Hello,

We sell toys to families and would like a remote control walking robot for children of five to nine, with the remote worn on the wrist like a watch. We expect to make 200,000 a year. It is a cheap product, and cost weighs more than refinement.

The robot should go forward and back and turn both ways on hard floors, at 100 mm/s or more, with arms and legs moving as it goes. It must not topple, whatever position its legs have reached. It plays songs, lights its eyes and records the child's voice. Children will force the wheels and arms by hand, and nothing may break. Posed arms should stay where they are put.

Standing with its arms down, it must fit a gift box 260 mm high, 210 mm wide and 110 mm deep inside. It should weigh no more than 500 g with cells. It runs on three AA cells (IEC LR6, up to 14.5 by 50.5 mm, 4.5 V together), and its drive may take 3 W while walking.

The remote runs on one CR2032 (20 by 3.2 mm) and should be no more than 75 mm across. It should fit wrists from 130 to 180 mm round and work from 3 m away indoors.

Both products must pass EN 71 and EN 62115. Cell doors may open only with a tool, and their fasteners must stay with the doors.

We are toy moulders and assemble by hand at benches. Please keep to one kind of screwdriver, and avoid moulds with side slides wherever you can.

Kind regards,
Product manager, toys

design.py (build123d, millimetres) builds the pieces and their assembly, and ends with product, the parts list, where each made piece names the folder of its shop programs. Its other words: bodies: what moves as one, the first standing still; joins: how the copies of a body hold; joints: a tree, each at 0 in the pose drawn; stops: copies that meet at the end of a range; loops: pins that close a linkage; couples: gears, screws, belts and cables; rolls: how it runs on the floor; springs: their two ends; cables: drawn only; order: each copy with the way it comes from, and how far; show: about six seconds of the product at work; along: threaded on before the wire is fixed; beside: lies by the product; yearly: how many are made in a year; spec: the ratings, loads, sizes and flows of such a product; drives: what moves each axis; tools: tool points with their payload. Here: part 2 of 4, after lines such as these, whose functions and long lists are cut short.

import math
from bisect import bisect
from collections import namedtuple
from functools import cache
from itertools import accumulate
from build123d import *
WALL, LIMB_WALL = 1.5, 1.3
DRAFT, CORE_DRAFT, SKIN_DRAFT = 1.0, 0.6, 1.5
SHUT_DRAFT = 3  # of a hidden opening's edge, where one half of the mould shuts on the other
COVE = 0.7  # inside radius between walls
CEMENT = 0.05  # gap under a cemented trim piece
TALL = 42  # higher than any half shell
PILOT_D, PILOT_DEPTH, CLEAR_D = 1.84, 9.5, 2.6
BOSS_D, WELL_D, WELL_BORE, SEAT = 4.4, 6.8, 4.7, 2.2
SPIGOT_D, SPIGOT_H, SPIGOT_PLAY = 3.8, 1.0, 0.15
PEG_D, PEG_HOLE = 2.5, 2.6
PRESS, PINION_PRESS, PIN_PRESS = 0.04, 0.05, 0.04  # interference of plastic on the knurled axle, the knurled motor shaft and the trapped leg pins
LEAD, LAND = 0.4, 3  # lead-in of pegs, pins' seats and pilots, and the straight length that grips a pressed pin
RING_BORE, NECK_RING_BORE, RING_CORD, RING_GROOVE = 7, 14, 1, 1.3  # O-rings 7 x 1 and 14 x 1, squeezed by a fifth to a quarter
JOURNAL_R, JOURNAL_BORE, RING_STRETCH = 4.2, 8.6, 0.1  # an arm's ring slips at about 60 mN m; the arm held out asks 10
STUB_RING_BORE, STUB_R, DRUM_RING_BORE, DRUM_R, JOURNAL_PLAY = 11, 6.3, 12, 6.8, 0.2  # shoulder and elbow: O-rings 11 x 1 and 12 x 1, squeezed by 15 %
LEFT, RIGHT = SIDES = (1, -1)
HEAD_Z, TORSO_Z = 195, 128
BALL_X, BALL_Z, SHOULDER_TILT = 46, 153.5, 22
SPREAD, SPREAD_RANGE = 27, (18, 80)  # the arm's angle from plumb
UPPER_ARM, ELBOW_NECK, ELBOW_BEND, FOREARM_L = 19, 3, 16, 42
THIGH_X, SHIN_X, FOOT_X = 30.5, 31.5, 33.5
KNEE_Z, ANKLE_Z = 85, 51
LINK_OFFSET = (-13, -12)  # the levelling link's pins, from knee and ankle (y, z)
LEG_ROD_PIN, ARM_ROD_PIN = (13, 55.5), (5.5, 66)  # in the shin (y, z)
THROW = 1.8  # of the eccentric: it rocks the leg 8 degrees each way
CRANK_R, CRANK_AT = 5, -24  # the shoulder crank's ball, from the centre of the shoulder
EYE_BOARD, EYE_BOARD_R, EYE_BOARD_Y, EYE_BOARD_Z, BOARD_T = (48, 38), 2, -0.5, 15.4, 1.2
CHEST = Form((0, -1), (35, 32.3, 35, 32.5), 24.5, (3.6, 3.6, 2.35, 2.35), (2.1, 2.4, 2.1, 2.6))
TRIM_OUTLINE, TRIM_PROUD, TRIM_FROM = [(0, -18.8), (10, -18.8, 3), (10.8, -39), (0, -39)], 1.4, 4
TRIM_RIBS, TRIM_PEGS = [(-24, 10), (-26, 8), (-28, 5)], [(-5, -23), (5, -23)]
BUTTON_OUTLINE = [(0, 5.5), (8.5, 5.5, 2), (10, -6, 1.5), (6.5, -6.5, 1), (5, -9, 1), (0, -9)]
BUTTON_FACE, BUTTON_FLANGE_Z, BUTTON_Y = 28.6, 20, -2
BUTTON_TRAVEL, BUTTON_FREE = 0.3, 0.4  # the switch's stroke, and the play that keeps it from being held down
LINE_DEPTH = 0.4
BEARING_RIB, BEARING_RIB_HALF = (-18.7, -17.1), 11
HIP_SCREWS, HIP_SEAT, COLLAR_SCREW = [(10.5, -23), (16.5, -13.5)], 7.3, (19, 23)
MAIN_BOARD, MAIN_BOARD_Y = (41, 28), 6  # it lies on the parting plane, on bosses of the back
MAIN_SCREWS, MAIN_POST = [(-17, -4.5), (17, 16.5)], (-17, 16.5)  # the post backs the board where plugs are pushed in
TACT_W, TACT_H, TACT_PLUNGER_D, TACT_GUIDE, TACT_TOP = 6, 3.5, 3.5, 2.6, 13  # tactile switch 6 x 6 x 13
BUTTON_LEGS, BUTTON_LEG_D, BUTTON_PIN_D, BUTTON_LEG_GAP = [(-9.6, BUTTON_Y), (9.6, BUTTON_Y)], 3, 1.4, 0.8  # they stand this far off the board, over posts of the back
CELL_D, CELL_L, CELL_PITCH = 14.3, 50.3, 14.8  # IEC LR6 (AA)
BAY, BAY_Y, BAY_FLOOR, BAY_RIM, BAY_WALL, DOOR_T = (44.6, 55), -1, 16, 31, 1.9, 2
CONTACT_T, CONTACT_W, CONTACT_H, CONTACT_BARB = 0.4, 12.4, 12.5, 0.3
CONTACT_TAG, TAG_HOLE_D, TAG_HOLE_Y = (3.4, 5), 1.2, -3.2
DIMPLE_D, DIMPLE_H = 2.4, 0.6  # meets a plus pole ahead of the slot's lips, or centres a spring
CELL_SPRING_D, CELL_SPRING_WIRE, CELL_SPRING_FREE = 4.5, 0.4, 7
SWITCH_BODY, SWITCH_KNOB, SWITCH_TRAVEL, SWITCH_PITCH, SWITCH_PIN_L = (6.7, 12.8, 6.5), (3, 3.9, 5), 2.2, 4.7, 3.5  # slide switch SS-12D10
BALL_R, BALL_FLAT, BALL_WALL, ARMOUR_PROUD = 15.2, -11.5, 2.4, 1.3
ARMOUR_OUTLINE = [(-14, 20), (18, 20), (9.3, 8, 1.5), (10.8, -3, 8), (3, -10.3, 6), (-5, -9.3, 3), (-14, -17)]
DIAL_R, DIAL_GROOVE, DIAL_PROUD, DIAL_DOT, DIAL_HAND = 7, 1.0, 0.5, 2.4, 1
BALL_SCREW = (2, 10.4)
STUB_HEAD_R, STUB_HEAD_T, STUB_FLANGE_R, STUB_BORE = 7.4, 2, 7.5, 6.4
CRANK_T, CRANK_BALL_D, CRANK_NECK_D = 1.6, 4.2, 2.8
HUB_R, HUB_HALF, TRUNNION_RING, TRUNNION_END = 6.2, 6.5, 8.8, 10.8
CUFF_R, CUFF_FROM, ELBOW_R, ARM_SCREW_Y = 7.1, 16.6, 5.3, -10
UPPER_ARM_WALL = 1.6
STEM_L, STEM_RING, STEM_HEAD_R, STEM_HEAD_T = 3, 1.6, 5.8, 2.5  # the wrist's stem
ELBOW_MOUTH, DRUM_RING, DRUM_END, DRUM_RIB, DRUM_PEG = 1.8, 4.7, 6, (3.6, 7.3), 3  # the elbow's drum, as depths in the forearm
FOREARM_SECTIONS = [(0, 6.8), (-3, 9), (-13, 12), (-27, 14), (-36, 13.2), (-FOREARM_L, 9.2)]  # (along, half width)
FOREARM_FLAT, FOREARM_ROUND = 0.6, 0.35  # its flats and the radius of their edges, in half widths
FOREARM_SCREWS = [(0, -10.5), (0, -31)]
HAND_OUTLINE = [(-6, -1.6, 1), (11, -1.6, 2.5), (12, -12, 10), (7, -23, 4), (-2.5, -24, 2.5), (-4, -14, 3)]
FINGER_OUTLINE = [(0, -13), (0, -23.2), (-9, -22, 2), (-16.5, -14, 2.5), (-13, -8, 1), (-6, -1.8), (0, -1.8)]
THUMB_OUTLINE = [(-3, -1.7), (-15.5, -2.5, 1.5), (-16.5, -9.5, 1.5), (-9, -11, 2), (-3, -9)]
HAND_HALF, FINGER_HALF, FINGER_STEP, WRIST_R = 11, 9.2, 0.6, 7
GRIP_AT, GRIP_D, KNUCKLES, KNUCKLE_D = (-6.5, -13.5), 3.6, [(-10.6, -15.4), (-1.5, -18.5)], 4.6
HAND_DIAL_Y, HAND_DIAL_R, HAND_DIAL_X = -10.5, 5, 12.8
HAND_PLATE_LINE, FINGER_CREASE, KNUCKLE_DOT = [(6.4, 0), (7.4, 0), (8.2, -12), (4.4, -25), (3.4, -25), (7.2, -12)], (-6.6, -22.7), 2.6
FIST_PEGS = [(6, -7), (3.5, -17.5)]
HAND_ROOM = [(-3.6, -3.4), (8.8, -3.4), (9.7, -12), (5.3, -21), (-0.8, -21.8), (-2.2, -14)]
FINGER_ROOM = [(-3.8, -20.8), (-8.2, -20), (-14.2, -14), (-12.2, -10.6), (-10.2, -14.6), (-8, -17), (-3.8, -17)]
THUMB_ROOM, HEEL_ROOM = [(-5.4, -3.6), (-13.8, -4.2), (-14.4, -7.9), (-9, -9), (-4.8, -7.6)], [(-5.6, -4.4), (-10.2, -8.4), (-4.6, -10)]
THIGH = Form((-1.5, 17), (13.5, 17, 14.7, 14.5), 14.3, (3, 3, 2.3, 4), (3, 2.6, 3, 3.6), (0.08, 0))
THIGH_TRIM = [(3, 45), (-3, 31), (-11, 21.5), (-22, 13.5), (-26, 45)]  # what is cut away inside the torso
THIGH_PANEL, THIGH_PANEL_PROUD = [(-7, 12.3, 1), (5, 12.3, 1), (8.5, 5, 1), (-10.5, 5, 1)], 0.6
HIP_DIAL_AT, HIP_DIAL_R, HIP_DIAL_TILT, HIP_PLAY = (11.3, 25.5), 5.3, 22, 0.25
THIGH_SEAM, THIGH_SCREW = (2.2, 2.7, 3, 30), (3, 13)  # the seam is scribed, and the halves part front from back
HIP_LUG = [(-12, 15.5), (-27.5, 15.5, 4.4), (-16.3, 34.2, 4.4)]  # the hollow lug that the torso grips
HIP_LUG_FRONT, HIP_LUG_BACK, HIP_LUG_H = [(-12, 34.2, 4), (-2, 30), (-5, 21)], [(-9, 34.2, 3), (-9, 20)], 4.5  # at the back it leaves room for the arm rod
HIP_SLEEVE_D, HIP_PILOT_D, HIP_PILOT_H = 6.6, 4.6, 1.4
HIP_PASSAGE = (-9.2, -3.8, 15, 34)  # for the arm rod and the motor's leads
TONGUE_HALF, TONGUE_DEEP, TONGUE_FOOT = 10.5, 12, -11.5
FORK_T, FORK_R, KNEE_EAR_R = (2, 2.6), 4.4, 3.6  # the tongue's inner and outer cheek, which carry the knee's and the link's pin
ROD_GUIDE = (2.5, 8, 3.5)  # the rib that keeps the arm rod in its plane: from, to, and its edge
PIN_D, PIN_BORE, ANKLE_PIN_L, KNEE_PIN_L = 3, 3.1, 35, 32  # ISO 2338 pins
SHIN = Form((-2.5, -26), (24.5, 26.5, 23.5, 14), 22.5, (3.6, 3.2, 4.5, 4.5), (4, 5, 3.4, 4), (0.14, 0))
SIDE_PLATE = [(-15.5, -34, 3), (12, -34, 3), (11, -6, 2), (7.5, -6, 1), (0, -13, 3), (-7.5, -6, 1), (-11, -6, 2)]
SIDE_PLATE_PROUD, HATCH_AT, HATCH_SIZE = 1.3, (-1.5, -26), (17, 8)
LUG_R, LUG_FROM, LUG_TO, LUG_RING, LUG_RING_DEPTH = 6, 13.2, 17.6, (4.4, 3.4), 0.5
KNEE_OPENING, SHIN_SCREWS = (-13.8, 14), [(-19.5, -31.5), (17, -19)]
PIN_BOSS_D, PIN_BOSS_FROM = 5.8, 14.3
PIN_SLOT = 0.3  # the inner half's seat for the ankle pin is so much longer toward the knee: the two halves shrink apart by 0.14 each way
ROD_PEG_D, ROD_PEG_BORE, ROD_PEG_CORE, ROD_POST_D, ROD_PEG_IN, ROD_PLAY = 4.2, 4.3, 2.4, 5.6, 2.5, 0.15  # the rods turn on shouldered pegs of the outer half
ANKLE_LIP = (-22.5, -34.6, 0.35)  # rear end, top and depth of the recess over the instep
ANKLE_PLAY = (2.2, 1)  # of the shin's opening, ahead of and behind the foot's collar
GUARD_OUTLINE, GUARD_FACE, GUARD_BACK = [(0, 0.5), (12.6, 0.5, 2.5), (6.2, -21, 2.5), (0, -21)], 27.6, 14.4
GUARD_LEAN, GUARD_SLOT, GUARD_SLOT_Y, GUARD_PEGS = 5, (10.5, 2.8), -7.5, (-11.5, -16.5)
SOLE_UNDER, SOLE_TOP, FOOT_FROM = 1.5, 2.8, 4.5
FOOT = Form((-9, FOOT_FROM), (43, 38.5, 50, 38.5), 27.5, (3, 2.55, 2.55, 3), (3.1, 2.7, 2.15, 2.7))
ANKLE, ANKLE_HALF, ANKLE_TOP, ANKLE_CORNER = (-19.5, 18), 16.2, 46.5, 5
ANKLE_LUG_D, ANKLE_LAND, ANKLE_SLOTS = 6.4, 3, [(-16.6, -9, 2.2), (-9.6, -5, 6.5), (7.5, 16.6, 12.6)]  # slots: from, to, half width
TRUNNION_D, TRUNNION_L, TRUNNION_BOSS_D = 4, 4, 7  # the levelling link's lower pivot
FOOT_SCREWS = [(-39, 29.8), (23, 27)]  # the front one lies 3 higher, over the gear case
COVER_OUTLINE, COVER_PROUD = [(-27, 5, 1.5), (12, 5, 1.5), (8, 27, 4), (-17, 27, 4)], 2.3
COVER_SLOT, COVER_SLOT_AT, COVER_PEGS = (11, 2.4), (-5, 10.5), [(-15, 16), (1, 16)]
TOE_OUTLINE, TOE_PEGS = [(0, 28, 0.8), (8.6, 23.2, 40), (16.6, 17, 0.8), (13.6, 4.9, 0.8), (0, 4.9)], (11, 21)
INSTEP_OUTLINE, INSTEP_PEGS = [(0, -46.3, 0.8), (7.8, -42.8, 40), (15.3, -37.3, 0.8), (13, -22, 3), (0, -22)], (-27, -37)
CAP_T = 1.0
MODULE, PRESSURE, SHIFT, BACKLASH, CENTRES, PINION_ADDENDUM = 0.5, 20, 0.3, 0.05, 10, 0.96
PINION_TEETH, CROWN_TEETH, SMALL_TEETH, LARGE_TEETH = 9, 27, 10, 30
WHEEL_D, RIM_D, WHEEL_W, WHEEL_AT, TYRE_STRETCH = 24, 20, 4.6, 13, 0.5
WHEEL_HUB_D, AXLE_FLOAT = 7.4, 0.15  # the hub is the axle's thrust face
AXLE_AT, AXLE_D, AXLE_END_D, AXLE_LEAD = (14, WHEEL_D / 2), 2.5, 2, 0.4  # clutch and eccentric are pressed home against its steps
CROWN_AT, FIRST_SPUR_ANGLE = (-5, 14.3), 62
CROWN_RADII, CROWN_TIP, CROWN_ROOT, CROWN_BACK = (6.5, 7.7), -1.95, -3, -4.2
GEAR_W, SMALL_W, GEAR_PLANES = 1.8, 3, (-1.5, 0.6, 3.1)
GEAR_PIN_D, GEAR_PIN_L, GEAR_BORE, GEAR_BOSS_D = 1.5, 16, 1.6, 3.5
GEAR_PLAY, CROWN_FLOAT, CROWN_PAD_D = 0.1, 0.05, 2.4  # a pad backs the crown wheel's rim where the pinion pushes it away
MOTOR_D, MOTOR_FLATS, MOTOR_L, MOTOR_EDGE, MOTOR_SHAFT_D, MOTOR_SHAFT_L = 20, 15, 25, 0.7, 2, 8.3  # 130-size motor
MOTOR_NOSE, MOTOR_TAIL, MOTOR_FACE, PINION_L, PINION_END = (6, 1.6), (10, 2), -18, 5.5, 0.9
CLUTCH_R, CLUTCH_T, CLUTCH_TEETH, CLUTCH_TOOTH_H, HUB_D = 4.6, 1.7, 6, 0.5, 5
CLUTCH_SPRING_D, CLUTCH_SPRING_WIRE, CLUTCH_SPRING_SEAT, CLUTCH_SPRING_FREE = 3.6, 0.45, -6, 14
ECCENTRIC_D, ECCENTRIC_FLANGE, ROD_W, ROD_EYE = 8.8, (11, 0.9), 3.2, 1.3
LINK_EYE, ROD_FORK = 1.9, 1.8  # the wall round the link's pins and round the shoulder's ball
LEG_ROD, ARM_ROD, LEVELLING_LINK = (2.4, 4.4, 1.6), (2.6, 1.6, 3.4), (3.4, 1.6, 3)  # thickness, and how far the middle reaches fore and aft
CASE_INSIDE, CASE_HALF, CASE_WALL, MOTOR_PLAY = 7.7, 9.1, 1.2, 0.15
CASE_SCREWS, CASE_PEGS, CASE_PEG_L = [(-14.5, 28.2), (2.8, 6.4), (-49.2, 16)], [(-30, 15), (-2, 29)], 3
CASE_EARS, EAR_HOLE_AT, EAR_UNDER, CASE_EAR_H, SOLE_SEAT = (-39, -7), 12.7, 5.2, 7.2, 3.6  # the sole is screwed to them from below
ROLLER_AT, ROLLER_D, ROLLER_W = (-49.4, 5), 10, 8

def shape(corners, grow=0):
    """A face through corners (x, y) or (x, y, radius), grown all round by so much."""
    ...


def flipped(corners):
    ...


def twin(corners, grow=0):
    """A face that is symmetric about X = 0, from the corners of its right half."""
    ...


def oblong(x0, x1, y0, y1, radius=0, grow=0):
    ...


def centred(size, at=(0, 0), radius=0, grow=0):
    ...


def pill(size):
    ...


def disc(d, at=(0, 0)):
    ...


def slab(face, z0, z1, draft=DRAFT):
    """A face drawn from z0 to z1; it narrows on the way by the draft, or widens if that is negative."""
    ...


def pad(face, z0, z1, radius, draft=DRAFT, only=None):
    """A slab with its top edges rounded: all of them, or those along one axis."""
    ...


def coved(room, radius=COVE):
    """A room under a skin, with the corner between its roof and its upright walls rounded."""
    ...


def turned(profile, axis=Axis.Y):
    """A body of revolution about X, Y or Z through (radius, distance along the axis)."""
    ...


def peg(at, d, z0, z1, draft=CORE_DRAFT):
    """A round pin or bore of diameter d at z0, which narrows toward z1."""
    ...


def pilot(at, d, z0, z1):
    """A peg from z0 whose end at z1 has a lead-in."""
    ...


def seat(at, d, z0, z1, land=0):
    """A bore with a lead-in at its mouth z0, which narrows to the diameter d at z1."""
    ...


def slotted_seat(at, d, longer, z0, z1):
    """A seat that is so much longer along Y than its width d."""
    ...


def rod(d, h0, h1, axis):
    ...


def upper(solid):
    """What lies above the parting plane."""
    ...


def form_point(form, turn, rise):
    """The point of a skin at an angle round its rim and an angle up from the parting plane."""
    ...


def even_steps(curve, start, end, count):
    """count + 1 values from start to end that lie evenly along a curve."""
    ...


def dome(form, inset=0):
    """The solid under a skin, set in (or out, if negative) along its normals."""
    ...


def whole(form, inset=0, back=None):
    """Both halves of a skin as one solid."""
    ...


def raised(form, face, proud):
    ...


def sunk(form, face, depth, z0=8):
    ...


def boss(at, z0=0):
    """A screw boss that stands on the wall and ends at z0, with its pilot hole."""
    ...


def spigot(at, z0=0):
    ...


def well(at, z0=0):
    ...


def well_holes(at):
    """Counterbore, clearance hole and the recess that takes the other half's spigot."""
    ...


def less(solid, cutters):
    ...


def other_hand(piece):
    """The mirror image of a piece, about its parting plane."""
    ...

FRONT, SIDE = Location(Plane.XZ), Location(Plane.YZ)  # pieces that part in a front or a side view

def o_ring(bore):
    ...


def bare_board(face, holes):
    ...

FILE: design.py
def make_pelvis_trim():
    with BuildPart() as trim:
        add(dome(CHEST, -TRIM_PROUD) & slab(twin(TRIM_OUTLINE), TRIM_FROM, TALL, 2))
        for y, width in TRIM_RIBS:
            add(sunk(CHEST, centred((width, 1), (0, y)), 0.4 - TRIM_PROUD), mode=Mode.SUBTRACT)
        add(less(dome(CHEST, -CEMENT), [peg(at, PEG_D, TALL, 14.5, 0) for at in TRIM_PEGS]), mode=Mode.SUBTRACT)
    return trim.part


def button_room(inset):
    outline = [(x, y, *(max(r, inset + 1.2 * COVE) for r in radius)) for x, y, *radius in BUTTON_OUTLINE]
    return pad(twin(outline, -inset), BUTTON_FLANGE_Z - 1.2, BUTTON_FACE - inset, COVE, CORE_DRAFT)


def make_record_button():
    """Its pins stand in the main board. The switch ends the stroke."""
    outline = twin(BUTTON_OUTLINE)
    with BuildPart() as button:
        add(pad(outline, BUTTON_FLANGE_Z - 1, BUTTON_FACE, 0.6, CORE_DRAFT))
        add(slab(centred((22.4, 17), (0, -1.75), 3), BUTTON_FLANGE_Z - 1.2, BUTTON_FLANGE_Z, 0))
        add(button_room(LIMB_WALL), mode=Mode.SUBTRACT)
        add(peg((0, BUTTON_Y), 2.8, BOARD_T + TACT_TOP, BUTTON_FACE - 1, -CORE_DRAFT))
        for at in BUTTON_LEGS:
            add([peg(at, BUTTON_LEG_D, BUTTON_FLANGE_Z - 1.2, BOARD_T + BUTTON_LEG_GAP), pilot(at, BUTTON_PIN_D, BOARD_T + BUTTON_LEG_GAP, -0.8)])
    return button.part


def make_main_board():
    return bare_board(less(centred(MAIN_BOARD, (0, MAIN_BOARD_Y), 3), [disc(BUTTON_PIN_D + 0.4, at) for at in BUTTON_LEGS]), MAIN_SCREWS)


def make_tact_body():
    with BuildPart() as body:
        Box(TACT_W, TACT_W, TACT_H, align=(Align.CENTER, Align.CENTER, Align.MIN))
        with Locations((0, 0, TACT_H)):
            Hole(TACT_PLUNGER_D / 2 + 0.02, TACT_GUIDE + BUTTON_TRAVEL)
    return body.part


def make_tact_plunger():
    with BuildPart() as plunger:
        add(rod(TACT_PLUNGER_D, TACT_H - TACT_GUIDE, TACT_TOP, Axis.Z))
    return plunger.part


def make_switch_body():
    with BuildPart() as body:
        Box(*SWITCH_BODY, align=(Align.CENTER, Align.CENTER, Align.MAX))
        Box(SWITCH_KNOB[0] + 0.1, SWITCH_KNOB[1] + SWITCH_TRAVEL, 2.5, align=(Align.CENTER, Align.CENTER, Align.MAX), mode=Mode.SUBTRACT)
        with Locations((0, 0, -SWITCH_BODY[2])), GridLocations(0, SWITCH_PITCH, 1, 3):
            Box(1.2, 0.7, SWITCH_PIN_L, align=(Align.CENTER, Align.CENTER, Align.MAX))
    return body.part


def make_switch_slider():
    with BuildPart() as slider:
        with Locations((0, 0, -2.5)):
            Box(*SWITCH_KNOB[:2], SWITCH_KNOB[2] + 2.5, align=(Align.CENTER, Align.CENTER, Align.MIN))
    return slider.part


def barbed_edge(width):
    """One side of a contact plate, from its foot up; the barb bites into the end of its slot."""
    side, tip = width / 2 - CONTACT_BARB, width / 2 + 0.13
    return [(side, 0, 0.5), (side, 1), (tip, 2.5), (tip, 3), (side, 3), (side, CONTACT_H, 2)]


def bridge_outline():
    edge = barbed_edge(CONTACT_W + CELL_PITCH)
    return edge + flipped(edge)[::-1]


def end_contact_outline():
    edge = [(CONTACT_TAG[0] / 2, -CONTACT_TAG[1], 1), (CONTACT_TAG[0] / 2, 0, 0.2), *barbed_edge(CONTACT_W)]
    return edge + flipped(edge)[::-1]


def dimple_places(count):
    return [((k - (count - 1) / 2) * CELL_PITCH, CELL_D / 2 + 0.1) for k in range(count)]


def dimples(count, z):
    return [peg(at, DIMPLE_D + 2 * DIMPLE_H, z, z + DIMPLE_H, 45) for at in dimple_places(count)]


def make_bridge_contact():
    with BuildPart() as contact:
        extrude(shape(bridge_outline()), CONTACT_T)
        add(dimples(2, CONTACT_T))
        add(dimples(2, 0), mode=Mode.SUBTRACT)
    return contact.part


def make_end_contact():
    with BuildPart() as contact:
        extrude(shape(end_contact_outline()), CONTACT_T)
        add(dimples(1, CONTACT_T))
        add(dimples(1, 0), mode=Mode.SUBTRACT)
        with Locations((0, TAG_HOLE_Y)):
            Hole(TAG_HOLE_D / 2)
    return contact.part


def coil(outer, wire, length):
    with BuildPart() as spring:
        with BuildSketch():
            Circle(outer / 2)
            Circle(outer / 2 - wire, mode=Mode.SUBTRACT)
        extrude(amount=length)
    return spring.part


def cell_spring_length():
    return BAY[1] - CELL_L - 2 * CONTACT_T - DIMPLE_H


def make_cell_spring():
    return coil(CELL_SPRING_D, CELL_SPRING_WIRE, cell_spring_length())


def make_cell():
    r, shoulder = CELL_D / 2, CELL_L - 1.2
    with BuildPart() as cell:
        add(turned([(0, 0), (r - 0.4, 0), (r, 0.5), (r, shoulder - 0.5), (r - 0.4, shoulder), (2.55, shoulder), (2.55, CELL_L), (0, CELL_L)], Axis.Z))
    return cell.part


# ======== Shoulders and arms
def sphere(r):
    return Rot(0, 90, 0) * Solid.make_sphere(r)


def ball_notches():
    """The bore for the stub, and the slot whose ends stop the arm."""
    gap = HUB_R + 0.05
    low, high = (math.radians(a - SHOULDER_TILT) for a in SPREAD_RANGE)
    at = lambda angle, along, across: (along * math.sin(angle) + across * math.cos(angle), across * math.sin(angle) - along * math.cos(angle))
    slot = shape([at(low, 0, -gap), at(low, 20, -gap), at((low + high) / 2, 30, 0), at(high, 20, gap), at(high, 0, gap)])
    return [rod(2 * STUB_R + JOURNAL_PLAY, BALL_FLAT - 1, BALL_FLAT + BALL_WALL + 0.5, Axis.X), pad(slot, 0, HUB_HALF + 0.1, 4.5, CORE_DRAFT)]


def ball_room(inset):
    return upper(sphere(BALL_R - inset)) & slab(oblong(BALL_FLAT + BALL_WALL * inset / LIMB_WALL, 20, -20, 20), 0, 20, CORE_DRAFT)


def ball_half(front):
    mouth = peg((0, 0), JOURNAL_BORE + 0.8, HUB_HALF, HUB_HALF + 1, 25)
    bearing = peg((0, 0), JOURNAL_BORE + 2.8, HUB_HALF + 0.15, TALL, -CORE_DRAFT) - peg((0, 0), JOURNAL_BORE + 0.05, HUB_HALF, TALL) - mouth
    with BuildPart() as half:
        add(upper(sphere(BALL_R)))
        add(sphere(BALL_R + ARMOUR_PROUD) & slab(shape(ARMOUR_OUTLINE), 0, 20, 3))
        add(sphere(BALL_R + ARMOUR_PROUD + DIAL_PROUD) & peg((0, 0), 2 * (DIAL_R - DIAL_GROOVE), 10, 20))
        add(peg((0, 0), 2 * DIAL_R, 10, 20, -DRAFT) - peg((0, 0), 2 * (DIAL_R - DIAL_GROOVE), 10, 20) - sphere(BALL_R + 0.4), mode=Mode.SUBTRACT)
        add(slab(disc(DIAL_DOT) + oblong(-DIAL_HAND / 2, DIAL_HAND / 2, 0, DIAL_R - DIAL_GROOVE / 2), BALL_R, 20, 0) - sphere(BALL_R + ARMOUR_PROUD + 0.1), mode=Mode.SUBTRACT)
        add(slab(oblong(BALL_FLAT, 20, -20, 20), 0, 20, CORE_DRAFT), mode=Mode.INTERSECT)
        add(less(ball_room(LIMB_WALL), [bearing, boss(BALL_SCREW) if front else well(BALL_SCREW)]), mode=Mode.SUBTRACT)
        add(ball_notches(), mode=Mode.SUBTRACT)
        if front:
            add(spigot(BALL_SCREW))
        else:
            add(well_holes(BALL_SCREW), mode=Mode.SUBTRACT)
    return half.part


@cache
def make_ball_front_left():
    return ball_half(True)


@cache
def make_ball_back_right():
    return ball_half(False)


def make_ball_front_right():
    return other_hand(make_ball_front_left())


def make_ball_back_left():
    return other_hand(make_ball_back_right())


def stub_bore():
    return Rot(0, 90, 0) * peg((0, 0), STUB_BORE, BALL_FLAT + BALL_WALL + STUB_HEAD_T + 0.5, BEARING_RIB[0])


def make_shoulder_stub():
    """X along the shoulder's axis; the crank points along Y, which is aft. Only the ring's friction ties it to the arm."""
    head, crank = BALL_FLAT + BALL_WALL + 0.1, BEARING_RIB[0] - 0.2
    with BuildPart() as stub:
        add(turned([(0, crank - CRANK_T), (STUB_FLANGE_R, crank - CRANK_T + 0.1), (STUB_FLANGE_R, crank), (STUB_R, crank), *ring_groove(BALL_FLAT + BALL_WALL / 2, STUB_R, STUB_RING_BORE),
                    (STUB_R, head), (STUB_HEAD_R, head + 0.05), (STUB_HEAD_R, head + STUB_HEAD_T - 0.1), (0, head + STUB_HEAD_T)], Axis.X))
        add(Pos(0, CRANK_R) * rod(CRANK_NECK_D, crank - 1, CRANK_AT, Axis.X))
        add(Pos(CRANK_AT, CRANK_R) * sphere(CRANK_BALL_D / 2))
        add(stub_bore(), mode=Mode.SUBTRACT)
    return stub.part


def make_arm_ring():
    return o_ring(RING_BORE)


def make_shoulder_ring():
    return o_ring(STUB_RING_BORE)


def make_elbow_ring():
    return o_ring(DRUM_RING_BORE)


def ring_groove(middle, r=JOURNAL_R, ring=RING_BORE):
    """The profile of a ring's groove in a journal of radius r."""
    start, end = middle - RING_GROOVE / 2, middle + RING_GROOVE / 2
    floor = (ring + RING_STRETCH) / 2
    return [(r, start - 0.03), (floor, start), (floor, end), (r, end + 0.03)]


def stem(r, length):
    """A neck of radius r that ends in a grooved mushroom stem, along +Y."""
    head = length + STEM_L + 0.15
    return turned([(0, -1), (r, -1), (r, length - 0.15), (JOURNAL_R, length - 0.1), *ring_groove(length + STEM_RING), (JOURNAL_R, head),
                   (STEM_HEAD_R, head + 0.05), (STEM_HEAD_R, head + STEM_HEAD_T), (0, head + STEM_HEAD_T + 0.1)])


ELBOW = Pos(0, -UPPER_ARM) * Rot(0, 0, -ELBOW_BEND) * Pos(0, -ELBOW_NECK)  # the forearm's upper face


def elbow_stem():
    """The neck runs at its full size into the forearm, and ends in a drum that carries the ring."""
    top, shoulder = ELBOW_NECK + 2, -ELBOW_MOUTH - 0.15
    return turned([(0, -DRUM_END), (DRUM_R, 0.1 - DRUM_END), *ring_groove(-DRUM_RING, DRUM_R, DRUM_RING_BORE), (DRUM_R, shoulder - 0.05), (ELBOW_R, shoulder), (ELBOW_R, top), (0, top)])


def upper_arm_room(inset):
    return rod(2 * (HUB_R - inset), 9, -UPPER_ARM, Axis.Y) & slab(oblong(-9, 9, inset - UPPER_ARM - 0.3, 4.5 - inset), 0, 9)


def upper_arm_half(inner):
    at = (0, ARM_SCREW_Y)
    profile = [(HUB_R, HUB_HALF - 0.1), (JOURNAL_R, HUB_HALF), *ring_groove(TRUNNION_RING), (JOURNAL_R - 0.02, TRUNNION_END - 0.4), (JOURNAL_R - 0.4, TRUNNION_END), (0.8, TRUNNION_END + 0.06), (0, TRUNNION_END + 0.06)]
    with BuildPart() as half:
        add(turned(profile + [(r, -x) for r, x in profile[::-1]], Axis.X))
        add(turned([(0, 0), (HUB_R - 0.05, 0), (HUB_R - 0.05, -CUFF_FROM), (CUFF_R, -CUFF_FROM - 0.05), (CUFF_R, -UPPER_ARM + 0.15), (0, -UPPER_ARM)]))
        add(ELBOW * elbow_stem())
        split(bisect_by=Plane.XY)
        add(upper_arm_room(UPPER_ARM_WALL) - (well(at) if inner else boss(at)), mode=Mode.SUBTRACT)
        if inner:
            add([*well_holes(at), ELBOW * peg((0, -DRUM_PEG), PEG_HOLE, 0, 2.8)], mode=Mode.SUBTRACT)
        else:
            add([spigot(at), ELBOW * pilot((0, -DRUM_PEG), PEG_D, 0, -2.5)])
    return half.part


@cache
def make_upper_arm_outer_left():
    return upper_arm_half(False)


@cache
def make_upper_arm_inner_right():
    return upper_arm_half(True)


def make_upper_arm_outer_right():
    return other_hand(make_upper_arm_outer_left())


def make_upper_arm_inner_left():
    return other_hand(make_upper_arm_inner_right())


def forearm_notches():
    mouth, drum, floor = ELBOW_R + JOURNAL_PLAY / 2, DRUM_R + JOURNAL_PLAY / 2, -DRUM_END - 0.1
    elbow = turned([(0, 1), (mouth, 1), (mouth, -ELBOW_MOUTH), (drum, -ELBOW_MOUTH - 0.05), (drum, floor + 0.05), (JOURNAL_R, floor), (JOURNAL_R, -DRUM_RIB[1] - 0.5), (0, -DRUM_RIB[1] - 0.5)])
    return [elbow, rod(JOURNAL_BORE, -FOREARM_L - 1, -FOREARM_L + STEM_L + 0.5, Axis.Y)]


@cache
def forearm_skin(inset):
    """An eight-sided bulge; its ends lean in by the draft."""
    sections = []
    for y, w in FOREARM_SECTIONS:
        flat, r = FOREARM_FLAT * w, FOREARM_ROUND * w
        half = [(w + 0.03 * flat, -4), (w - 0.03 * flat, flat, r), (flat, w, r)]
        lean = CORE_DRAFT if y == 0 else -CORE_DRAFT if y == -FOREARM_L else 0
        sections.append((Pos(0, y) * Rot(90 + lean, 0, 0) * shape(half + flipped(half)[::-1], -inset)).outer_wire())
    return upper(Solid.make_loft(sections))

def forearm_half(inner):
    seats = [slab(oblong(-20, 20, y, y + s * 9), 0, TALL, -CORE_DRAFT) for y, s in ((0.1 - ELBOW_MOUTH, 1), (STEM_L - FOREARM_L, -1))]
    seats += [slab(oblong(-20, 20, -DRUM_RIB[1], -DRUM_RIB[0]), 0, TALL, -CORE_DRAFT)]
    with BuildPart() as half:
        add(forearm_skin(0))
        add(less(forearm_skin(LIMB_WALL), [*seats, *map(well if inner else boss, FOREARM_SCREWS)]), mode=Mode.SUBTRACT)
        add(forearm_notches(), mode=Mode.SUBTRACT)
        for at in FOREARM_SCREWS:
            if inner:
                add(well_holes(at), mode=Mode.SUBTRACT)
            else:
                add(spigot(at))
    return half.part


def make_forearm_inner():
    return forearm_half(True)


def make_forearm_outer():
    return forearm_half(False)


def fist_rooms(thumb, grow=0):
    """The hollows in the hand, the fingers and the thumb, or in the heel of the hand."""
    third = (THUMB_ROOM, HAND_HALF - 2.4) if thumb else (HEEL_ROOM, FINGER_HALF - 2)
    return [slab(shape(room, grow), 0, top + grow, 2) for room, top in ((HAND_ROOM, HAND_HALF - 2), (FINGER_ROOM, FINGER_HALF - 2), third)]


def fist_half(thumb):
    hand, fingers = shape(HAND_OUTLINE), shape(FINGER_OUTLINE)
    hand_room, *rooms = fist_rooms(thumb)
    with BuildPart() as half:
        add(pad(hand, 0, HAND_HALF, 2.2, 2))
        add(slab(fingers, 0, FINGER_HALF / 2, DRAFT))
        add(slab(shape(FINGER_OUTLINE, -FINGER_STEP), FINGER_HALF / 2, FINGER_HALF, 3))
        add(upper(Pos(0, -1.6) * stem(WRIST_R, 1.6)))
        add(upper(Pos(0, HAND_DIAL_Y) * turned([(0, 9), (HAND_DIAL_R + 0.6, 9), (HAND_DIAL_R, HAND_DIAL_X - 0.5), (HAND_DIAL_R - 1.2, HAND_DIAL_X - 0.45),
                                                (HAND_DIAL_R - 1.4, HAND_DIAL_X - 0.1), (0, HAND_DIAL_X)], Axis.X)))
        add([slab(shape(HAND_PLATE_LINE), HAND_HALF - LINE_DEPTH, TALL, 0), peg(FINGER_CREASE, 1.6, 0, FINGER_HALF, -5)], mode=Mode.SUBTRACT)
        if thumb:
            add(pad(shape(THUMB_OUTLINE), 0, HAND_HALF - 0.5, 1.2))
            for at, top in zip(KNUCKLES, (FINGER_HALF + 0.7, HAND_HALF + 0.3)):
                add(peg(at, KNUCKLE_D, FINGER_HALF - 1, top, 10))
                add(peg(at, KNUCKLE_DOT, top, top - 0.25, 10), mode=Mode.SUBTRACT)
        posts = [peg(at, 4.4, 0, TALL, -CORE_DRAFT) - peg(at, PEG_HOLE, 0, TALL) if thumb else peg(at, 3.2, 0, TALL, -CORE_DRAFT) for at in FIST_PEGS]
        add([less(hand_room, posts), *rooms, peg(GRIP_AT, GRIP_D, 0, TALL, -DRAFT)], mode=Mode.SUBTRACT)
        if not thumb:
            add([peg(at, PEG_D, 0, -3) for at in FIST_PEGS])
    return half.part


@cache
def make_fist_front_left():
    return fist_half(True)


@cache
def make_fist_back_right():
    return fist_half(False)


def make_fist_front_right():
    return other_hand(make_fist_front_left())


def make_fist_back_left():
    return other_hand(make_fist_back_right())


# ======== Legs
def tongue(inset):
    return pad(oblong(inset - TONGUE_HALF, TONGUE_HALF - inset, TONGUE_FOOT - (inset > 0), 9.5 + inset), 0, TONGUE_DEEP - inset, 3 - inset, CORE_DRAFT, Axis.Y)


def thigh_trim():
    return slab(shape(THIGH_TRIM), -1, TALL, -DRAFT)


def across_tongue(d, y=0, z=0):
    return Pos(0, y, z) * rod(d, -TONGUE_HALF - 0.5, TONGUE_HALF + 0.5, Axis.X)


def thigh_bores():
    """Diameter, y and z. Both lie in the front half, so that no seam runs through a bearing."""
    return [(PIN_BORE, 0, 0), (PIN_D - PIN_PRESS, LINK_OFFSET[1], -LINK_OFFSET[0])]


def between_cheeks(y0, y1, z1):
    return slab(oblong(FORK_T[0] - TONGUE_HALF, TONGUE_HALF - FORK_T[1], y0, y1), 0, z1, CORE_DRAFT)


def fork_room():
    return between_cheeks(LINK_OFFSET[1] - FORK_R - 1, LINK_OFFSET[1] + FORK_R + 0.3, FORK_R - LINK_OFFSET[0] + 0.3)


def hip_lug(front, inset):
    outline = shape(HIP_LUG + (HIP_LUG_FRONT if front else HIP_LUG_BACK), -inset)
    return pad(outline, 0, HIP_LUG_H - inset, COVE) if inset else slab(outline, 0, HIP_LUG_H)


def hip_holes():
    return [(x - THIGH_X, y + TORSO_Z - KNEE_Z) for x, y in HIP_SCREWS]


def thigh_room(front, inset):
    """The bulkhead closes the shell along the trim, but for the lug, which opens into it."""
    bulkhead = slab(shape(THIGH_TRIM, inset), -1, TALL, -DRAFT)
    room = coved(dome(THIGH, inset) - bulkhead) if front else dome(THIGH, inset) - (bulkhead - slab(oblong(*HIP_PASSAGE), -1, TALL))
    return room + tongue(inset) + hip_lug(front, inset)


def thigh_half(front):
    dial = turned([(0, -4), (HIP_DIAL_R + 1, -4), (HIP_DIAL_R, 0), (HIP_DIAL_R - 1.5, 0.1), (HIP_DIAL_R - 1.7, 0.5), (0, 0.7)], Axis.X)
    beside_rod = arm_rod_x() - THIGH_X + ARM_ROD[0] / 2 + 0.5
    guide = slab(oblong(beside_rod, beside_rod + 1.1, *ROD_GUIDE[:2]), ROD_GUIDE[2], TALL, -CORE_DRAFT)
    cheeks = slab(oblong(-TONGUE_HALF, TONGUE_HALF, TONGUE_FOOT - 2, KNEE_EAR_R + 1), 0, TONGUE_DEEP, 0) - between_cheeks(TONGUE_FOOT - 3, KNEE_EAR_R + 2, TONGUE_DEEP)
    fork = pad(oblong(-TONGUE_HALF, TONGUE_HALF, LINK_OFFSET[1] - FORK_R, LINK_OFFSET[1] + FORK_R), 0, FORK_R - LINK_OFFSET[0], FORK_R - 0.4, CORE_DRAFT, Axis.X)
    ears = across_tongue(2 * KNEE_EAR_R) & (slab(oblong(-TONGUE_HALF, TONGUE_HALF, -9, 9), 0, -9, CORE_DRAFT) - between_cheeks(-10, 10, -9))
    sleeves = [peg(at, HIP_SLEEVE_D, 0, HIP_LUG_H, -CORE_DRAFT) for at in hip_holes()]
    with BuildPart() as half:
        add(dome(THIGH))
        add(raised(THIGH, shape(THIGH_PANEL), THIGH_PANEL_PROUD))
        add(upper(Pos(*HIP_DIAL_AT) * Rot(0, 0, HIP_DIAL_TILT) * dial))
        add(sunk(THIGH, oblong(*THIGH_SEAM), 0.25), mode=Mode.SUBTRACT)
        add(tongue(0))
        add(thigh_trim(), mode=Mode.SUBTRACT)
        add(hip_lug(front, 0))
        if front:
            add(fork)
            add([less(thigh_room(front, LIMB_WALL), [cheeks, boss(THIGH_SCREW), *sleeves]), fork_room()], mode=Mode.SUBTRACT)
            add([ears, spigot(THIGH_SCREW)])
            add([*(across_tongue(*bore) for bore in thigh_bores()), *(peg(at, SPIGOT_D + SPIGOT_PLAY, HIP_LUG_H, HIP_LUG_H - SPIGOT_H - 0.1) for at in hip_holes())], mode=Mode.SUBTRACT)
        else:
            add(less(thigh_room(front, LIMB_WALL), [guide, well(THIGH_SCREW), *sleeves]), mode=Mode.SUBTRACT)
            add([pilot(at, HIP_PILOT_D, HIP_LUG_H, HIP_LUG_H + HIP_PILOT_H) for at in hip_holes()])
            add([across_tongue(2 * KNEE_EAR_R + SPIGOT_PLAY), *well_holes(THIGH_SCREW)], mode=Mode.SUBTRACT)
        add([peg(at, CLEAR_D, 0, 9, 0) for at in hip_holes()], mode=Mode.SUBTRACT)
    return half.part


@cache
def make_thigh_front_left():
    return thigh_half(True)


@cache
def make_thigh_back_right():
    return thigh_half(False)


def make_thigh_front_right():
    return other_hand(make_thigh_front_left())


def make_thigh_back_left():
    return other_hand(make_thigh_back_right())


ANKLE_IN_SHIN = (0, ANKLE_Z - KNEE_Z)


def shin_notches():
    knee = slab(oblong(*KNEE_OPENING, -9, 9), 0, LUG_FROM)
    ankle = pad(oblong(ANKLE[0] - ANKLE_PLAY[0], ANKLE[1] + ANKLE_PLAY[1], -45, ANKLE_Z - KNEE_Z + 0.6), 0, ANKLE_HALF + FOOT_X - SHIN_X + 0.5, ANKLE_CORNER - 1, CORE_DRAFT, Axis.Y)
    return [knee, ankle, *(Pos(0, y) * rod(PEG_HOLE, -28, -20, Axis.X) for y in GUARD_PEGS)]


@cache
def shin_shell(inner):
    """Knee pin and ankle pin are pressed into the outer half; the inner half slips over them, with a round seat at the knee and a slot at the ankle."""
    lug = shape([(-LUG_R - 1, -9), (LUG_R + 1, -9), (LUG_R - 0.1, LUG_R, LUG_R - 0.5), (0.1 - LUG_R, LUG_R, LUG_R - 0.5)])
    fit, land = (PIN_D + 0.03, 0) if inner else (PIN_D - PIN_PRESS, LAND)
    ankle_seat = slotted_seat(ANKLE_IN_SHIN, fit, PIN_SLOT, PIN_BOSS_FROM, PIN_BOSS_FROM + LEAD + LAND) if inner else seat(ANKLE_IN_SHIN, fit, PIN_BOSS_FROM, PIN_BOSS_FROM + LEAD + LAND, land)
    ankle_boss = less(peg(ANKLE_IN_SHIN, PIN_BOSS_D, PIN_BOSS_FROM, TALL, -DRAFT), [ankle_seat, peg(ANKLE_IN_SHIN, 2, PIN_BOSS_FROM, TALL, DRAFT)])
    x, y = SHIN_SCREWS[1]
    tie = slab(centred((4, 3.4), (x + 3.2, y)), 0, TALL, -CORE_DRAFT)
    backing = peg((0, 0), 2 * (LUG_RING[0] + LIMB_WALL), LUG_TO - LUG_RING_DEPTH - LIMB_WALL, TALL, -DRAFT)  # the wall runs on behind the lug's ring
    knee, ankle, *pegs = shin_notches()
    knee_from = TONGUE_HALF + 0.25 + (SHIN_X - THIGH_X) * (1 if inner else -1)
    with BuildPart() as half:
        add(dome(SHIN))
        add(raised(SHIN, shape(SIDE_PLATE), SIDE_PLATE_PROUD))
        add(sunk(SHIN, oblong(-30, ANKLE_LIP[0], -45, ANKLE_LIP[1]), ANKLE_LIP[2], 0), mode=Mode.SUBTRACT)
        if inner:
            add(sunk(SHIN, centred(HATCH_SIZE, HATCH_AT, 1.5), 0.5 - SIDE_PLATE_PROUD, 18) - slab(centred(HATCH_SIZE, HATCH_AT, 1.5, -1), 18, 26), mode=Mode.SUBTRACT)
        add([dome(SHIN, LIMB_WALL), knee, ankle], mode=Mode.SUBTRACT)
        add([dome(SHIN, 0.55) & post for post in [ankle_boss, backing, *map(well if inner else boss, SHIN_SCREWS), *[tie] * (not inner)]])
        add(slab(lug, LUG_FROM, LUG_TO) - (dome(SHIN, LIMB_WALL - 0.2) & slab(oblong(-9, 9, -12, -3), 0, TALL)))
        add(peg((0, 0), PIN_BOSS_D, knee_from, LUG_FROM, -DRAFT))
        if not inner:
            add([spigot(at) for at in SHIN_SCREWS])
        add(peg((0, 0), 2 * LUG_RING[0], LUG_TO - LUG_RING_DEPTH, LUG_TO + 1, 0) - peg((0, 0), 2 * LUG_RING[1], 0, TALL, 0), mode=Mode.SUBTRACT)
        add([seat((0, 0), fit, knee_from, KNEE_PIN_L / 2 + 0.2, land), *pegs], mode=Mode.SUBTRACT)
        for at in SHIN_SCREWS if inner else []:
            add(well_holes(at), mode=Mode.SUBTRACT)
    return half.part


def rod_posts(side, inner):
    """Each rod's eye lies between the shoulder of a peg on the outer half and the socket that takes the peg on the inner half."""
    posts = []
    for (y, z), x, (thickness, *_) in ((LEG_ROD_PIN, side * leg_rod_x(side), LEG_ROD), (ARM_ROD_PIN, arm_rod_x(), ARM_ROD)):
        at, shoulder = (y, z - KNEE_Z), (x - SHIN_X) * (-1 if inner else 1) + thickness / 2 + ROD_PLAY
        tip = shoulder - thickness - 2 * ROD_PLAY - ROD_PEG_IN
        if inner:
            post = peg(at, ROD_PEG_D + 2.2, shoulder, TALL, -CORE_DRAFT) - peg(at, ROD_PEG_BORE, shoulder, TALL) - seat(at, ROD_PEG_D, shoulder, shoulder + 1)
        else:
            post = peg(at, ROD_POST_D, shoulder, TALL, -DRAFT) + pilot(at, ROD_PEG_D, shoulder, tip) - peg(at, ROD_PEG_CORE, tip, tip + 9 * ROD_PEG_CORE)
        posts.append(post & whole(SHIN, 0.55))
    return posts


def shin_half(side, inner):
    with BuildPart() as half:
        add(shin_shell(inner))
        add(rod_posts(side, inner))
    return half.part


def make_shin_outer_left():
    return shin_half(LEFT, False)


def make_shin_inner_right():
    return shin_half(RIGHT, True)


def make_shin_outer_right():
    return other_hand(shin_half(RIGHT, False))


def make_shin_inner_left():
    return other_hand(shin_half(LEFT, True))


FROM_AHEAD = Rot(0, 90, 0)  # a shin or foot as its front trim sees it: Z points forward


def guard_body(inset):
    face = Pos(0, GUARD_OUTLINE[-1][1], GUARD_FACE - inset) * Rot(-GUARD_LEAN, 0, 0)
    body = slab(twin(GUARD_OUTLINE, -inset), GUARD_BACK - inset, TALL, 2).split(Plane(face), Keep.BOTTOM)
    return body if inset else body.fillet(1.4, body.faces().sort_by(Axis.Z)[-1].edges())


def make_knee_guard():
    slot = Pos(0, GUARD_OUTLINE[-1][1], GUARD_FACE) * Rot(-GUARD_LEAN, 0, 0) * Pos(0, GUARD_SLOT_Y - GUARD_OUTLINE[-1][1])
    with BuildPart() as guard:
        add(guard_body(0))
        add(slot * slab(pill(GUARD_SLOT), -0.6, 1, -10), mode=Mode.SUBTRACT)
        add([FROM_AHEAD * whole(SHIN, -CEMENT), guard_body(1.6) & slab(oblong(-20, 20, -9.5, 9), 0, TALL)], mode=Mode.SUBTRACT)
        add([peg((0, y), PEG_D, GUARD_FACE - 1.5, GUARD_FACE - 6) for y in GUARD_PEGS])
    return guard.part


def ankle_block(inset):
    block = pad(oblong(ANKLE[0] + inset, ANKLE[1] - inset, 25 - inset, ANKLE_TOP - 0.9 * inset), 0, ANKLE_HALF - inset, ANKLE_CORNER - inset, CORE_DRAFT, Axis.Y)
    return block.fillet(COVE, block.faces().sort_by(Axis.Y)[-1].edges().sort_by(Axis.Z)[1:]) if inset else block


def under_foot():
    return slab(oblong(-70, 50, -50, FOOT_FROM), 0, TALL, -CORE_DRAFT)


def foot_notches():
    slots = [slab(oblong(x0, x1, ANKLE_TOP - 3, ANKLE_TOP + 2), 0, half, SHUT_DRAFT) for x0, x1, half in ANKLE_SLOTS]
    toe = [Pos(0, y) * rod(PEG_HOLE, -62, -53, Axis.X) for y in TOE_PEGS]
    return [*slots, *toe, *(Pos(x, 0) * rod(PEG_HOLE, 35, 46, Axis.Y) for x in INSTEP_PEGS)]


def link_foot_pin():
    return LINK_OFFSET[0], ANKLE_Z + LINK_OFFSET[1]


def foot_half(inner):
    posts = [peg(at, PIN_BOSS_D - 0.4, CASE_HALF + 0.05, TALL, -CORE_DRAFT) - peg(at, PIN_BORE, CASE_HALF, TALL) for at in CASE_PEGS]
    (x, y), link_end = link_foot_pin(), LEVELLING_LINK[0] / 2 + ROD_PLAY
    link = peg((x, y), TRUNNION_BOSS_D, link_end, TALL, -CORE_DRAFT) + slab(oblong(x - 1, x + 1, y, ANKLE_TOP), link_end + 1, TALL, -CORE_DRAFT)
    link = less(link, [seat((x, y), TRUNNION_D + 0.04, link_end, link_end + TRUNNION_L), peg((x, y), TRUNNION_D - 0.4, link_end, TALL)])
    lug_end = PIN_BOSS_FROM - 0.2 + (FOOT_X - SHIN_X) * (1 if inner else -1)
    lug = shape([(-2.5, ANKLE_TOP - 1), (2.5, ANKLE_TOP - 1), (ANKLE_LUG_D / 2, ANKLE_Z - 1.5), (ANKLE_LUG_D / 2, ANKLE_Z + ANKLE_LUG_D / 2, 3),
                 (-ANKLE_LUG_D / 2, ANKLE_Z + ANKLE_LUG_D / 2, 3), (-ANKLE_LUG_D / 2, ANKLE_Z - 1.5)])
    with BuildPart() as half:
        add(dome(FOOT))
        add(ankle_block(0))
        add(less(dome(FOOT, LIMB_WALL) + ankle_block(LIMB_WALL), [*posts, link, *map(well if inner else boss, FOOT_SCREWS)]), mode=Mode.SUBTRACT)
        add([under_foot(), *foot_notches()], mode=Mode.SUBTRACT)
        add(slab(lug, 0, lug_end, CORE_DRAFT))
        add([peg((0, ANKLE_Z), PIN_BORE, 0, lug_end, 0), peg((0, ANKLE_Z), PIN_BORE + 0.2, lug_end - ANKLE_LAND, 0, -CORE_DRAFT)], mode=Mode.SUBTRACT)
        add([peg(at, PEG_HOLE, 20, TALL, 0) for at in COVER_PEGS], mode=Mode.SUBTRACT)
        for at in FOOT_SCREWS:
            if inner:
                add(well_holes(at), mode=Mode.SUBTRACT)
            else:
                add(spigot(at))
    return half.part


@cache
def make_foot_outer_left():
    return foot_half(False)


@cache
def make_foot_inner_right():
    return foot_half(True)


def make_foot_outer_right():
    return other_hand(make_foot_outer_left())


def make_foot_inner_left():
    return other_hand(make_foot_inner_right())


@cache
def make_side_cover_a():
    with BuildPart() as cover:
        add(dome(FOOT, -COVER_PROUD) & slab(shape(COVER_OUTLINE), 18, 32, 3))
        add(sunk(FOOT, Pos(*COVER_SLOT_AT) * pill(COVER_SLOT), 0.7 - COVER_PROUD, 25), mode=Mode.SUBTRACT)
        add(less(dome(FOOT, -CEMENT), [peg(at, PEG_D, TALL, 23.5, 0) for at in COVER_PEGS]), mode=Mode.SUBTRACT)
    return cover.part


def make_side_cover_b():
    return other_hand(make_side_cover_a())


def make_toe_cap():
    with BuildPart() as cap:
        add(FROM_AHEAD * whole(FOOT, -CEMENT - CAP_T) & slab(twin(TOE_OUTLINE), 42, 65))
        add(less(FROM_AHEAD * whole(FOOT, -CEMENT), [peg((0, y), PEG_D, 65, 56.3 - 0.25 * (y - TOE_PEGS[0]), 0) for y in TOE_PEGS]), mode=Mode.SUBTRACT)
    return cap.part


def make_instep_cap():
    with BuildPart() as cap:
        add(SIDE * whole(FOOT, -CEMENT - CAP_T) & slab(twin(INSTEP_OUTLINE), 28, 50))
        add(less(SIDE * whole(FOOT, -CEMENT), [peg((0, y), PEG_D, 50, 40.5 + 0.25 * (y - INSTEP_PEGS[0]), 0) for y in INSTEP_PEGS]), mode=Mode.SUBTRACT)
    return cap.part


def foot_plan(inset, z):
    """The foot's outline at the sole, set in, as a wire at the height z."""
    heel, _, toe, _ = FOOT.reach
    rim = FOOT._replace(reach=(heel - inset, 1, toe - inset, 1), height=FOOT.height - inset)
    sides = []
    for s in (-1, 1):
        curve = lambda a: form_point(rim, 0 if a < math.pi / 2 else math.pi, min(a, math.pi - a))
        sides.append(Edge.make_spline([(s * curve(a)[2], curve(a)[0], z) for a in even_steps(curve, 0, math.pi, 16)]))
    return Wire(sides)


def make_sole():
    lip = FOOT_FROM + 1.6
    with BuildPart() as sole:
        add(Solid.make_loft([foot_plan(0.3, SOLE_UNDER), foot_plan(-0.5, SOLE_UNDER + 1), foot_plan(-0.6, FOOT_FROM - 0.1)], ruled=True))
        add(Solid.make_loft([foot_plan(LIMB_WALL + 0.25, FOOT_FROM - 0.1), foot_plan(LIMB_WALL + 0.35, lip)]))
        add(Solid.make_loft([foot_plan(LIMB_WALL + 1.45, SOLE_TOP), foot_plan(LIMB_WALL + 1.35, lip)]), mode=Mode.SUBTRACT)
        for at in sole_screws():
            add(peg(at, WELL_D, EAR_UNDER, SOLE_TOP, -CORE_DRAFT))
            add([peg(at, WELL_BORE, SOLE_SEAT, 0, -CORE_DRAFT), peg(at, CLEAR_D, 0, EAR_UNDER, 0)], mode=Mode.SUBTRACT)
        with BuildSketch():
            with Locations([(s * (WHEEL_AT + WHEEL_W / 2), AXLE_AT[0]) for s in (-1, 1)]):
                RectangleRounded(WHEEL_W + 1, 18, 1)
            with Locations((0, ROLLER_AT[0])):
                RectangleRounded(ROLLER_W + 0.8, ROLLER_D + 0.4, 0.5)
        extrude(amount=SOLE_TOP + 0.01, mode=Mode.SUBTRACT)
    return sole.part


def sole_screws():
    return [(s * EAR_HOLE_AT, y) for s in (-1, 1) for y in CASE_EARS]


def link(length, foot, top, thickness, fore, aft):
    """A flat rod from an eye at the origin to an eye up along Y, widest where it would buckle. Eyes: bore and wall."""
    edge = lambda belly: [(ROD_W / 2, 0), *[(belly, k * length / 3) for k in (1, 2) if belly > ROD_W / 2], (ROD_W / 2, length)]
    with BuildPart() as part:
        with BuildSketch():
            add(shape(edge(aft) + flipped(edge(fore))[::-1]))
            for y, (bore, wall) in ((0, foot), (length, top)):
                with Locations((0, y)):
                    Circle(bore / 2 + wall)
                    if bore:
                        Circle(bore / 2, mode=Mode.SUBTRACT)
        extrude(amount=thickness / 2, both=True)
    return part.part


def eccentric_centre(side):
    """Each foot has its own motor, so they drift, and the robot stands in every mix of them."""
    return polar(THROW, heading(AXLE_AT, LEG_ROD_PIN) - side * math.pi / 2, AXLE_AT)


def arm_rod_x():
    return BALL_X + CRANK_AT * math.cos(math.radians(SHOULDER_TILT))


def crank_ball():
    return CRANK_R, BALL_Z + CRANK_AT * math.sin(math.radians(SHOULDER_TILT))


LEG_ROD_L = math.hypot(math.dist(AXLE_AT, LEG_ROD_PIN), THROW)


def make_leg_rod():
    return link(LEG_ROD_L, (ECCENTRIC_D + 0.15, ROD_EYE), (ROD_PEG_BORE, ROD_EYE), *LEG_ROD)


def make_levelling_link():
    face = LEVELLING_LINK[0] / 2
    with BuildPart() as part:
        add(link(KNEE_Z - ANKLE_Z, (0, TRUNNION_D / 2 + 1), (PIN_BORE, LINK_EYE), *LEVELLING_LINK))
        add([pilot((0, 0), TRUNNION_D, s * face, s * (face + TRUNNION_L)) for s in (-1, 1)])
        Hole(0.8)
    return part.part


def make_arm_rod():
    """Its top is a fork, open to the front: the crank's ball drops in as the arm is laid into the torso."""
    length, jaw = math.dist(ARM_ROD_PIN, crank_ball()), CRANK_BALL_D / 2 + 0.1
    mouth = shape([(0, jaw), (-1.5, jaw), (-5, jaw + 1), (-5, -jaw - 1), (-1.5, -jaw), (0, -jaw)])
    with BuildPart() as part:
        add(link(length, (ROD_PEG_BORE, ROD_EYE), (2 * jaw, ROD_FORK), *ARM_ROD))
        extrude(Pos(0, length) * mouth, ARM_ROD[0], both=True, mode=Mode.SUBTRACT)
    return part.part


# ======== Foot drive
def polar(r, angle, about=(0, 0)):
    return about[0] + r * math.cos(angle), about[1] + r * math.sin(angle)


def heading(a, b):
    return math.atan2(b[1] - a[1], b[0] - a[0])


def gear_axes():
    """Crown wheel, the two compound gears and the axle."""
    first = polar(CENTRES, math.radians(FIRST_SPUR_ANGLE), CROWN_AT)
    second = polar(CENTRES, heading(first, AXLE_AT) + math.acos(math.dist(first, AXLE_AT) / 2 / CENTRES), first)
    return [CROWN_AT, first, second, AXLE_AT]


def gear_phases():
    """How far each gear stands turned, in degrees, so that the teeth mesh."""
    phases, axes = [math.pi + math.pi / CROWN_TEETH], gear_axes()
    for a, b in zip(axes, axes[1:]):
        way = heading(a, b)
        phases.append(way + math.pi + (math.pi + (way - phases[-1]) * SMALL_TEETH) / LARGE_TEETH)
    return [math.degrees(p) for p in phases]


def half_tooth(teeth, shift, r):
    """Half the angle that an involute tooth takes up at the radius r."""
    pressure, pitch = math.radians(PRESSURE), MODULE * teeth / 2
    there = math.acos(min(pitch * math.cos(pressure) / r, 1))
    width = MODULE * (math.pi / 2 + 2 * shift * math.tan(pressure)) - BACKLASH
    return width / (2 * pitch) + math.tan(pressure) - pressure - math.tan(there) + there


def gear_face(teeth, shift, bore):
    pitch = MODULE * teeth / 2
    root, tip = pitch + MODULE * (shift - 1.25), pitch + MODULE * (shift + (PINION_ADDENDUM if shift > 0 else 1))
    base = pitch * math.cos(math.radians(PRESSURE))
    edges = []
    for k in range(teeth):
        at = lambda r, s, k=k: polar(r, 2 * math.pi * k / teeth + s * half_tooth(teeth, shift, r))
        radii = (base, (base + tip) / 2, tip)
        edges += [Edge.make_line(at(root, -1), at(base, -1)), Edge.make_three_point_arc(*(at(r, -1) for r in radii)), Edge.make_line(at(tip, -1), at(tip, 1)),
                  Edge.make_three_point_arc(*(at(r, 1) for r in radii[::-1])), Edge.make_line(at(base, 1), at(root, 1)), Edge.make_line(at(root, 1), at(root, -1, k + 1))]
    return Face(Wire(edges), [Wire.make_circle(bore / 2)])


def make_pinion():
    """Its end is closed: it is pressed home on the shaft, and fed from the middle without a weld line."""
    with BuildPart() as pinion:
        extrude(gear_face(PINION_TEETH, SHIFT, MOTOR_SHAFT_D - PINION_PRESS), PINION_L)
        add(rod(MOTOR_SHAFT_D + 0.5, PINION_L - PINION_END, PINION_L, Axis.Z))
    return pinion.part


def crown_section(r):
    """At each radius a crown tooth is the rack that rolls on the pinion there."""
    rolling = r * PINION_TEETH / CROWN_TEETH
    slope = math.tan(math.acos(MODULE * PINION_TEETH / 2 * math.cos(math.radians(PRESSURE)) / rolling))
    width = 2 * rolling * (math.pi / PINION_TEETH - half_tooth(PINION_TEETH, SHIFT, rolling)) - 3 * BACKLASH
    half = lambda z: width / 2 - (z + rolling) * slope
    return Wire.make_polygon([(r, s * half(z), z) for s, z in ((-1, CROWN_ROOT), (1, CROWN_ROOT), (1, CROWN_TIP), (-1, CROWN_TIP))])


def make_crown_wheel():
    with BuildPart() as wheel:
        add(rod(2 * CROWN_RADII[1] + 0.2, CROWN_BACK, CROWN_ROOT, Axis.Z) - rod(GEAR_BORE, -9, 9, Axis.Z))
        with PolarLocations(0, CROWN_TEETH):
            add(Solid.make_loft([crown_section(r) for r in CROWN_RADII], ruled=True))
        add(slab(gear_face(SMALL_TEETH, SHIFT, GEAR_BORE), CROWN_ROOT, GEAR_PLANES[0] + GEAR_W + 0.2, 0))
    return wheel.part


def make_compound_gear():
    with BuildPart() as gear:
        extrude(gear_face(LARGE_TEETH, -SHIFT, GEAR_BORE), GEAR_W)
        extrude(Pos(0, 0, GEAR_W) * gear_face(SMALL_TEETH, SHIFT, GEAR_BORE), SMALL_W)
    return gear.part


def clutch_tooth(play):
    """A ridge with flanks of 55 degrees: it rides out of its groove at about 75 mN m."""
    run = CLUTCH_TOOTH_H / math.tan(math.radians(55))
    section = shape([(-0.8 - play, 0), (0.8 + play, 0), (0.8 - run + play, CLUTCH_TOOTH_H + play), (run - 0.8 - play, CLUTCH_TOOTH_H + play)])
    return SIDE * slab(section, 2.4 - 3 * play, CLUTCH_R - 0.3 + 30 * play, 0)


def make_output_gear():
    with BuildPart() as gear:
        extrude(gear_face(LARGE_TEETH, -SHIFT, AXLE_D + GEAR_PLAY), GEAR_W + 0.2)
        with Locations((0, 0, GEAR_W + 0.2)), PolarLocations(0, CLUTCH_TEETH):
            add(clutch_tooth(0))
    return gear.part


CLUTCH_AT = GEAR_PLANES[2] + GEAR_W + 0.2


def make_clutch():
    with BuildPart() as clutch:
        add([rod(2 * CLUTCH_R, 0, CLUTCH_T, Axis.Z), rod(HUB_D, 0, CASE_HALF + AXLE_FLOAT - CLUTCH_AT, Axis.Z)])
        Hole((AXLE_END_D - PRESS) / 2)
        with PolarLocations(0, CLUTCH_TEETH):
            add(clutch_tooth(0.02), mode=Mode.SUBTRACT)
    return clutch.part

def make_clutch_spring():
    return coil(CLUTCH_SPRING_D, CLUTCH_SPRING_WIRE, GEAR_PLANES[2] - CLUTCH_SPRING_SEAT)


def make_eccentric():
    """Its flange keeps the leg rod off the wheel."""
    flange_d, flange_t = ECCENTRIC_FLANGE
    with BuildPart() as eccentric:
        add(Pos(THROW, 0) * rod(flange_d, -WHEEL_AT, flange_t - WHEEL_AT, Axis.Z))
        add(Pos(THROW, 0) * rod(ECCENTRIC_D, -WHEEL_AT, -CASE_HALF - AXLE_FLOAT, Axis.Z))
        add(rod(HUB_D, -CASE_HALF - AXLE_FLOAT, CLUTCH_SPRING_SEAT, Axis.Z))
        add(rod(AXLE_END_D - PRESS, -WHEEL_AT, 0, Axis.Z), mode=Mode.SUBTRACT)
    return eccentric.part


def pin(d, length, lead):
    with BuildPart() as part:
        Cylinder(d / 2, length, align=(Align.CENTER, Align.CENTER, Align.MIN))
        chamfer(part.edges().filter_by(GeomType.CIRCLE), lead)
    return part.part


def axle_profile():
    end, r, thin = WHEEL_AT + WHEEL_W, AXLE_D / 2, AXLE_END_D / 2
    side = lambda s, step: [(0, s * end), (thin - AXLE_LEAD, s * end), (thin, s * (end - AXLE_LEAD)), (thin, step), (r, step)]
    return side(-1, CLUTCH_SPRING_SEAT) + side(1, CLUTCH_AT)[::-1]


def make_axle():
    with BuildPart() as axle:
        add(turned(axle_profile(), Axis.Z))
    return axle.part
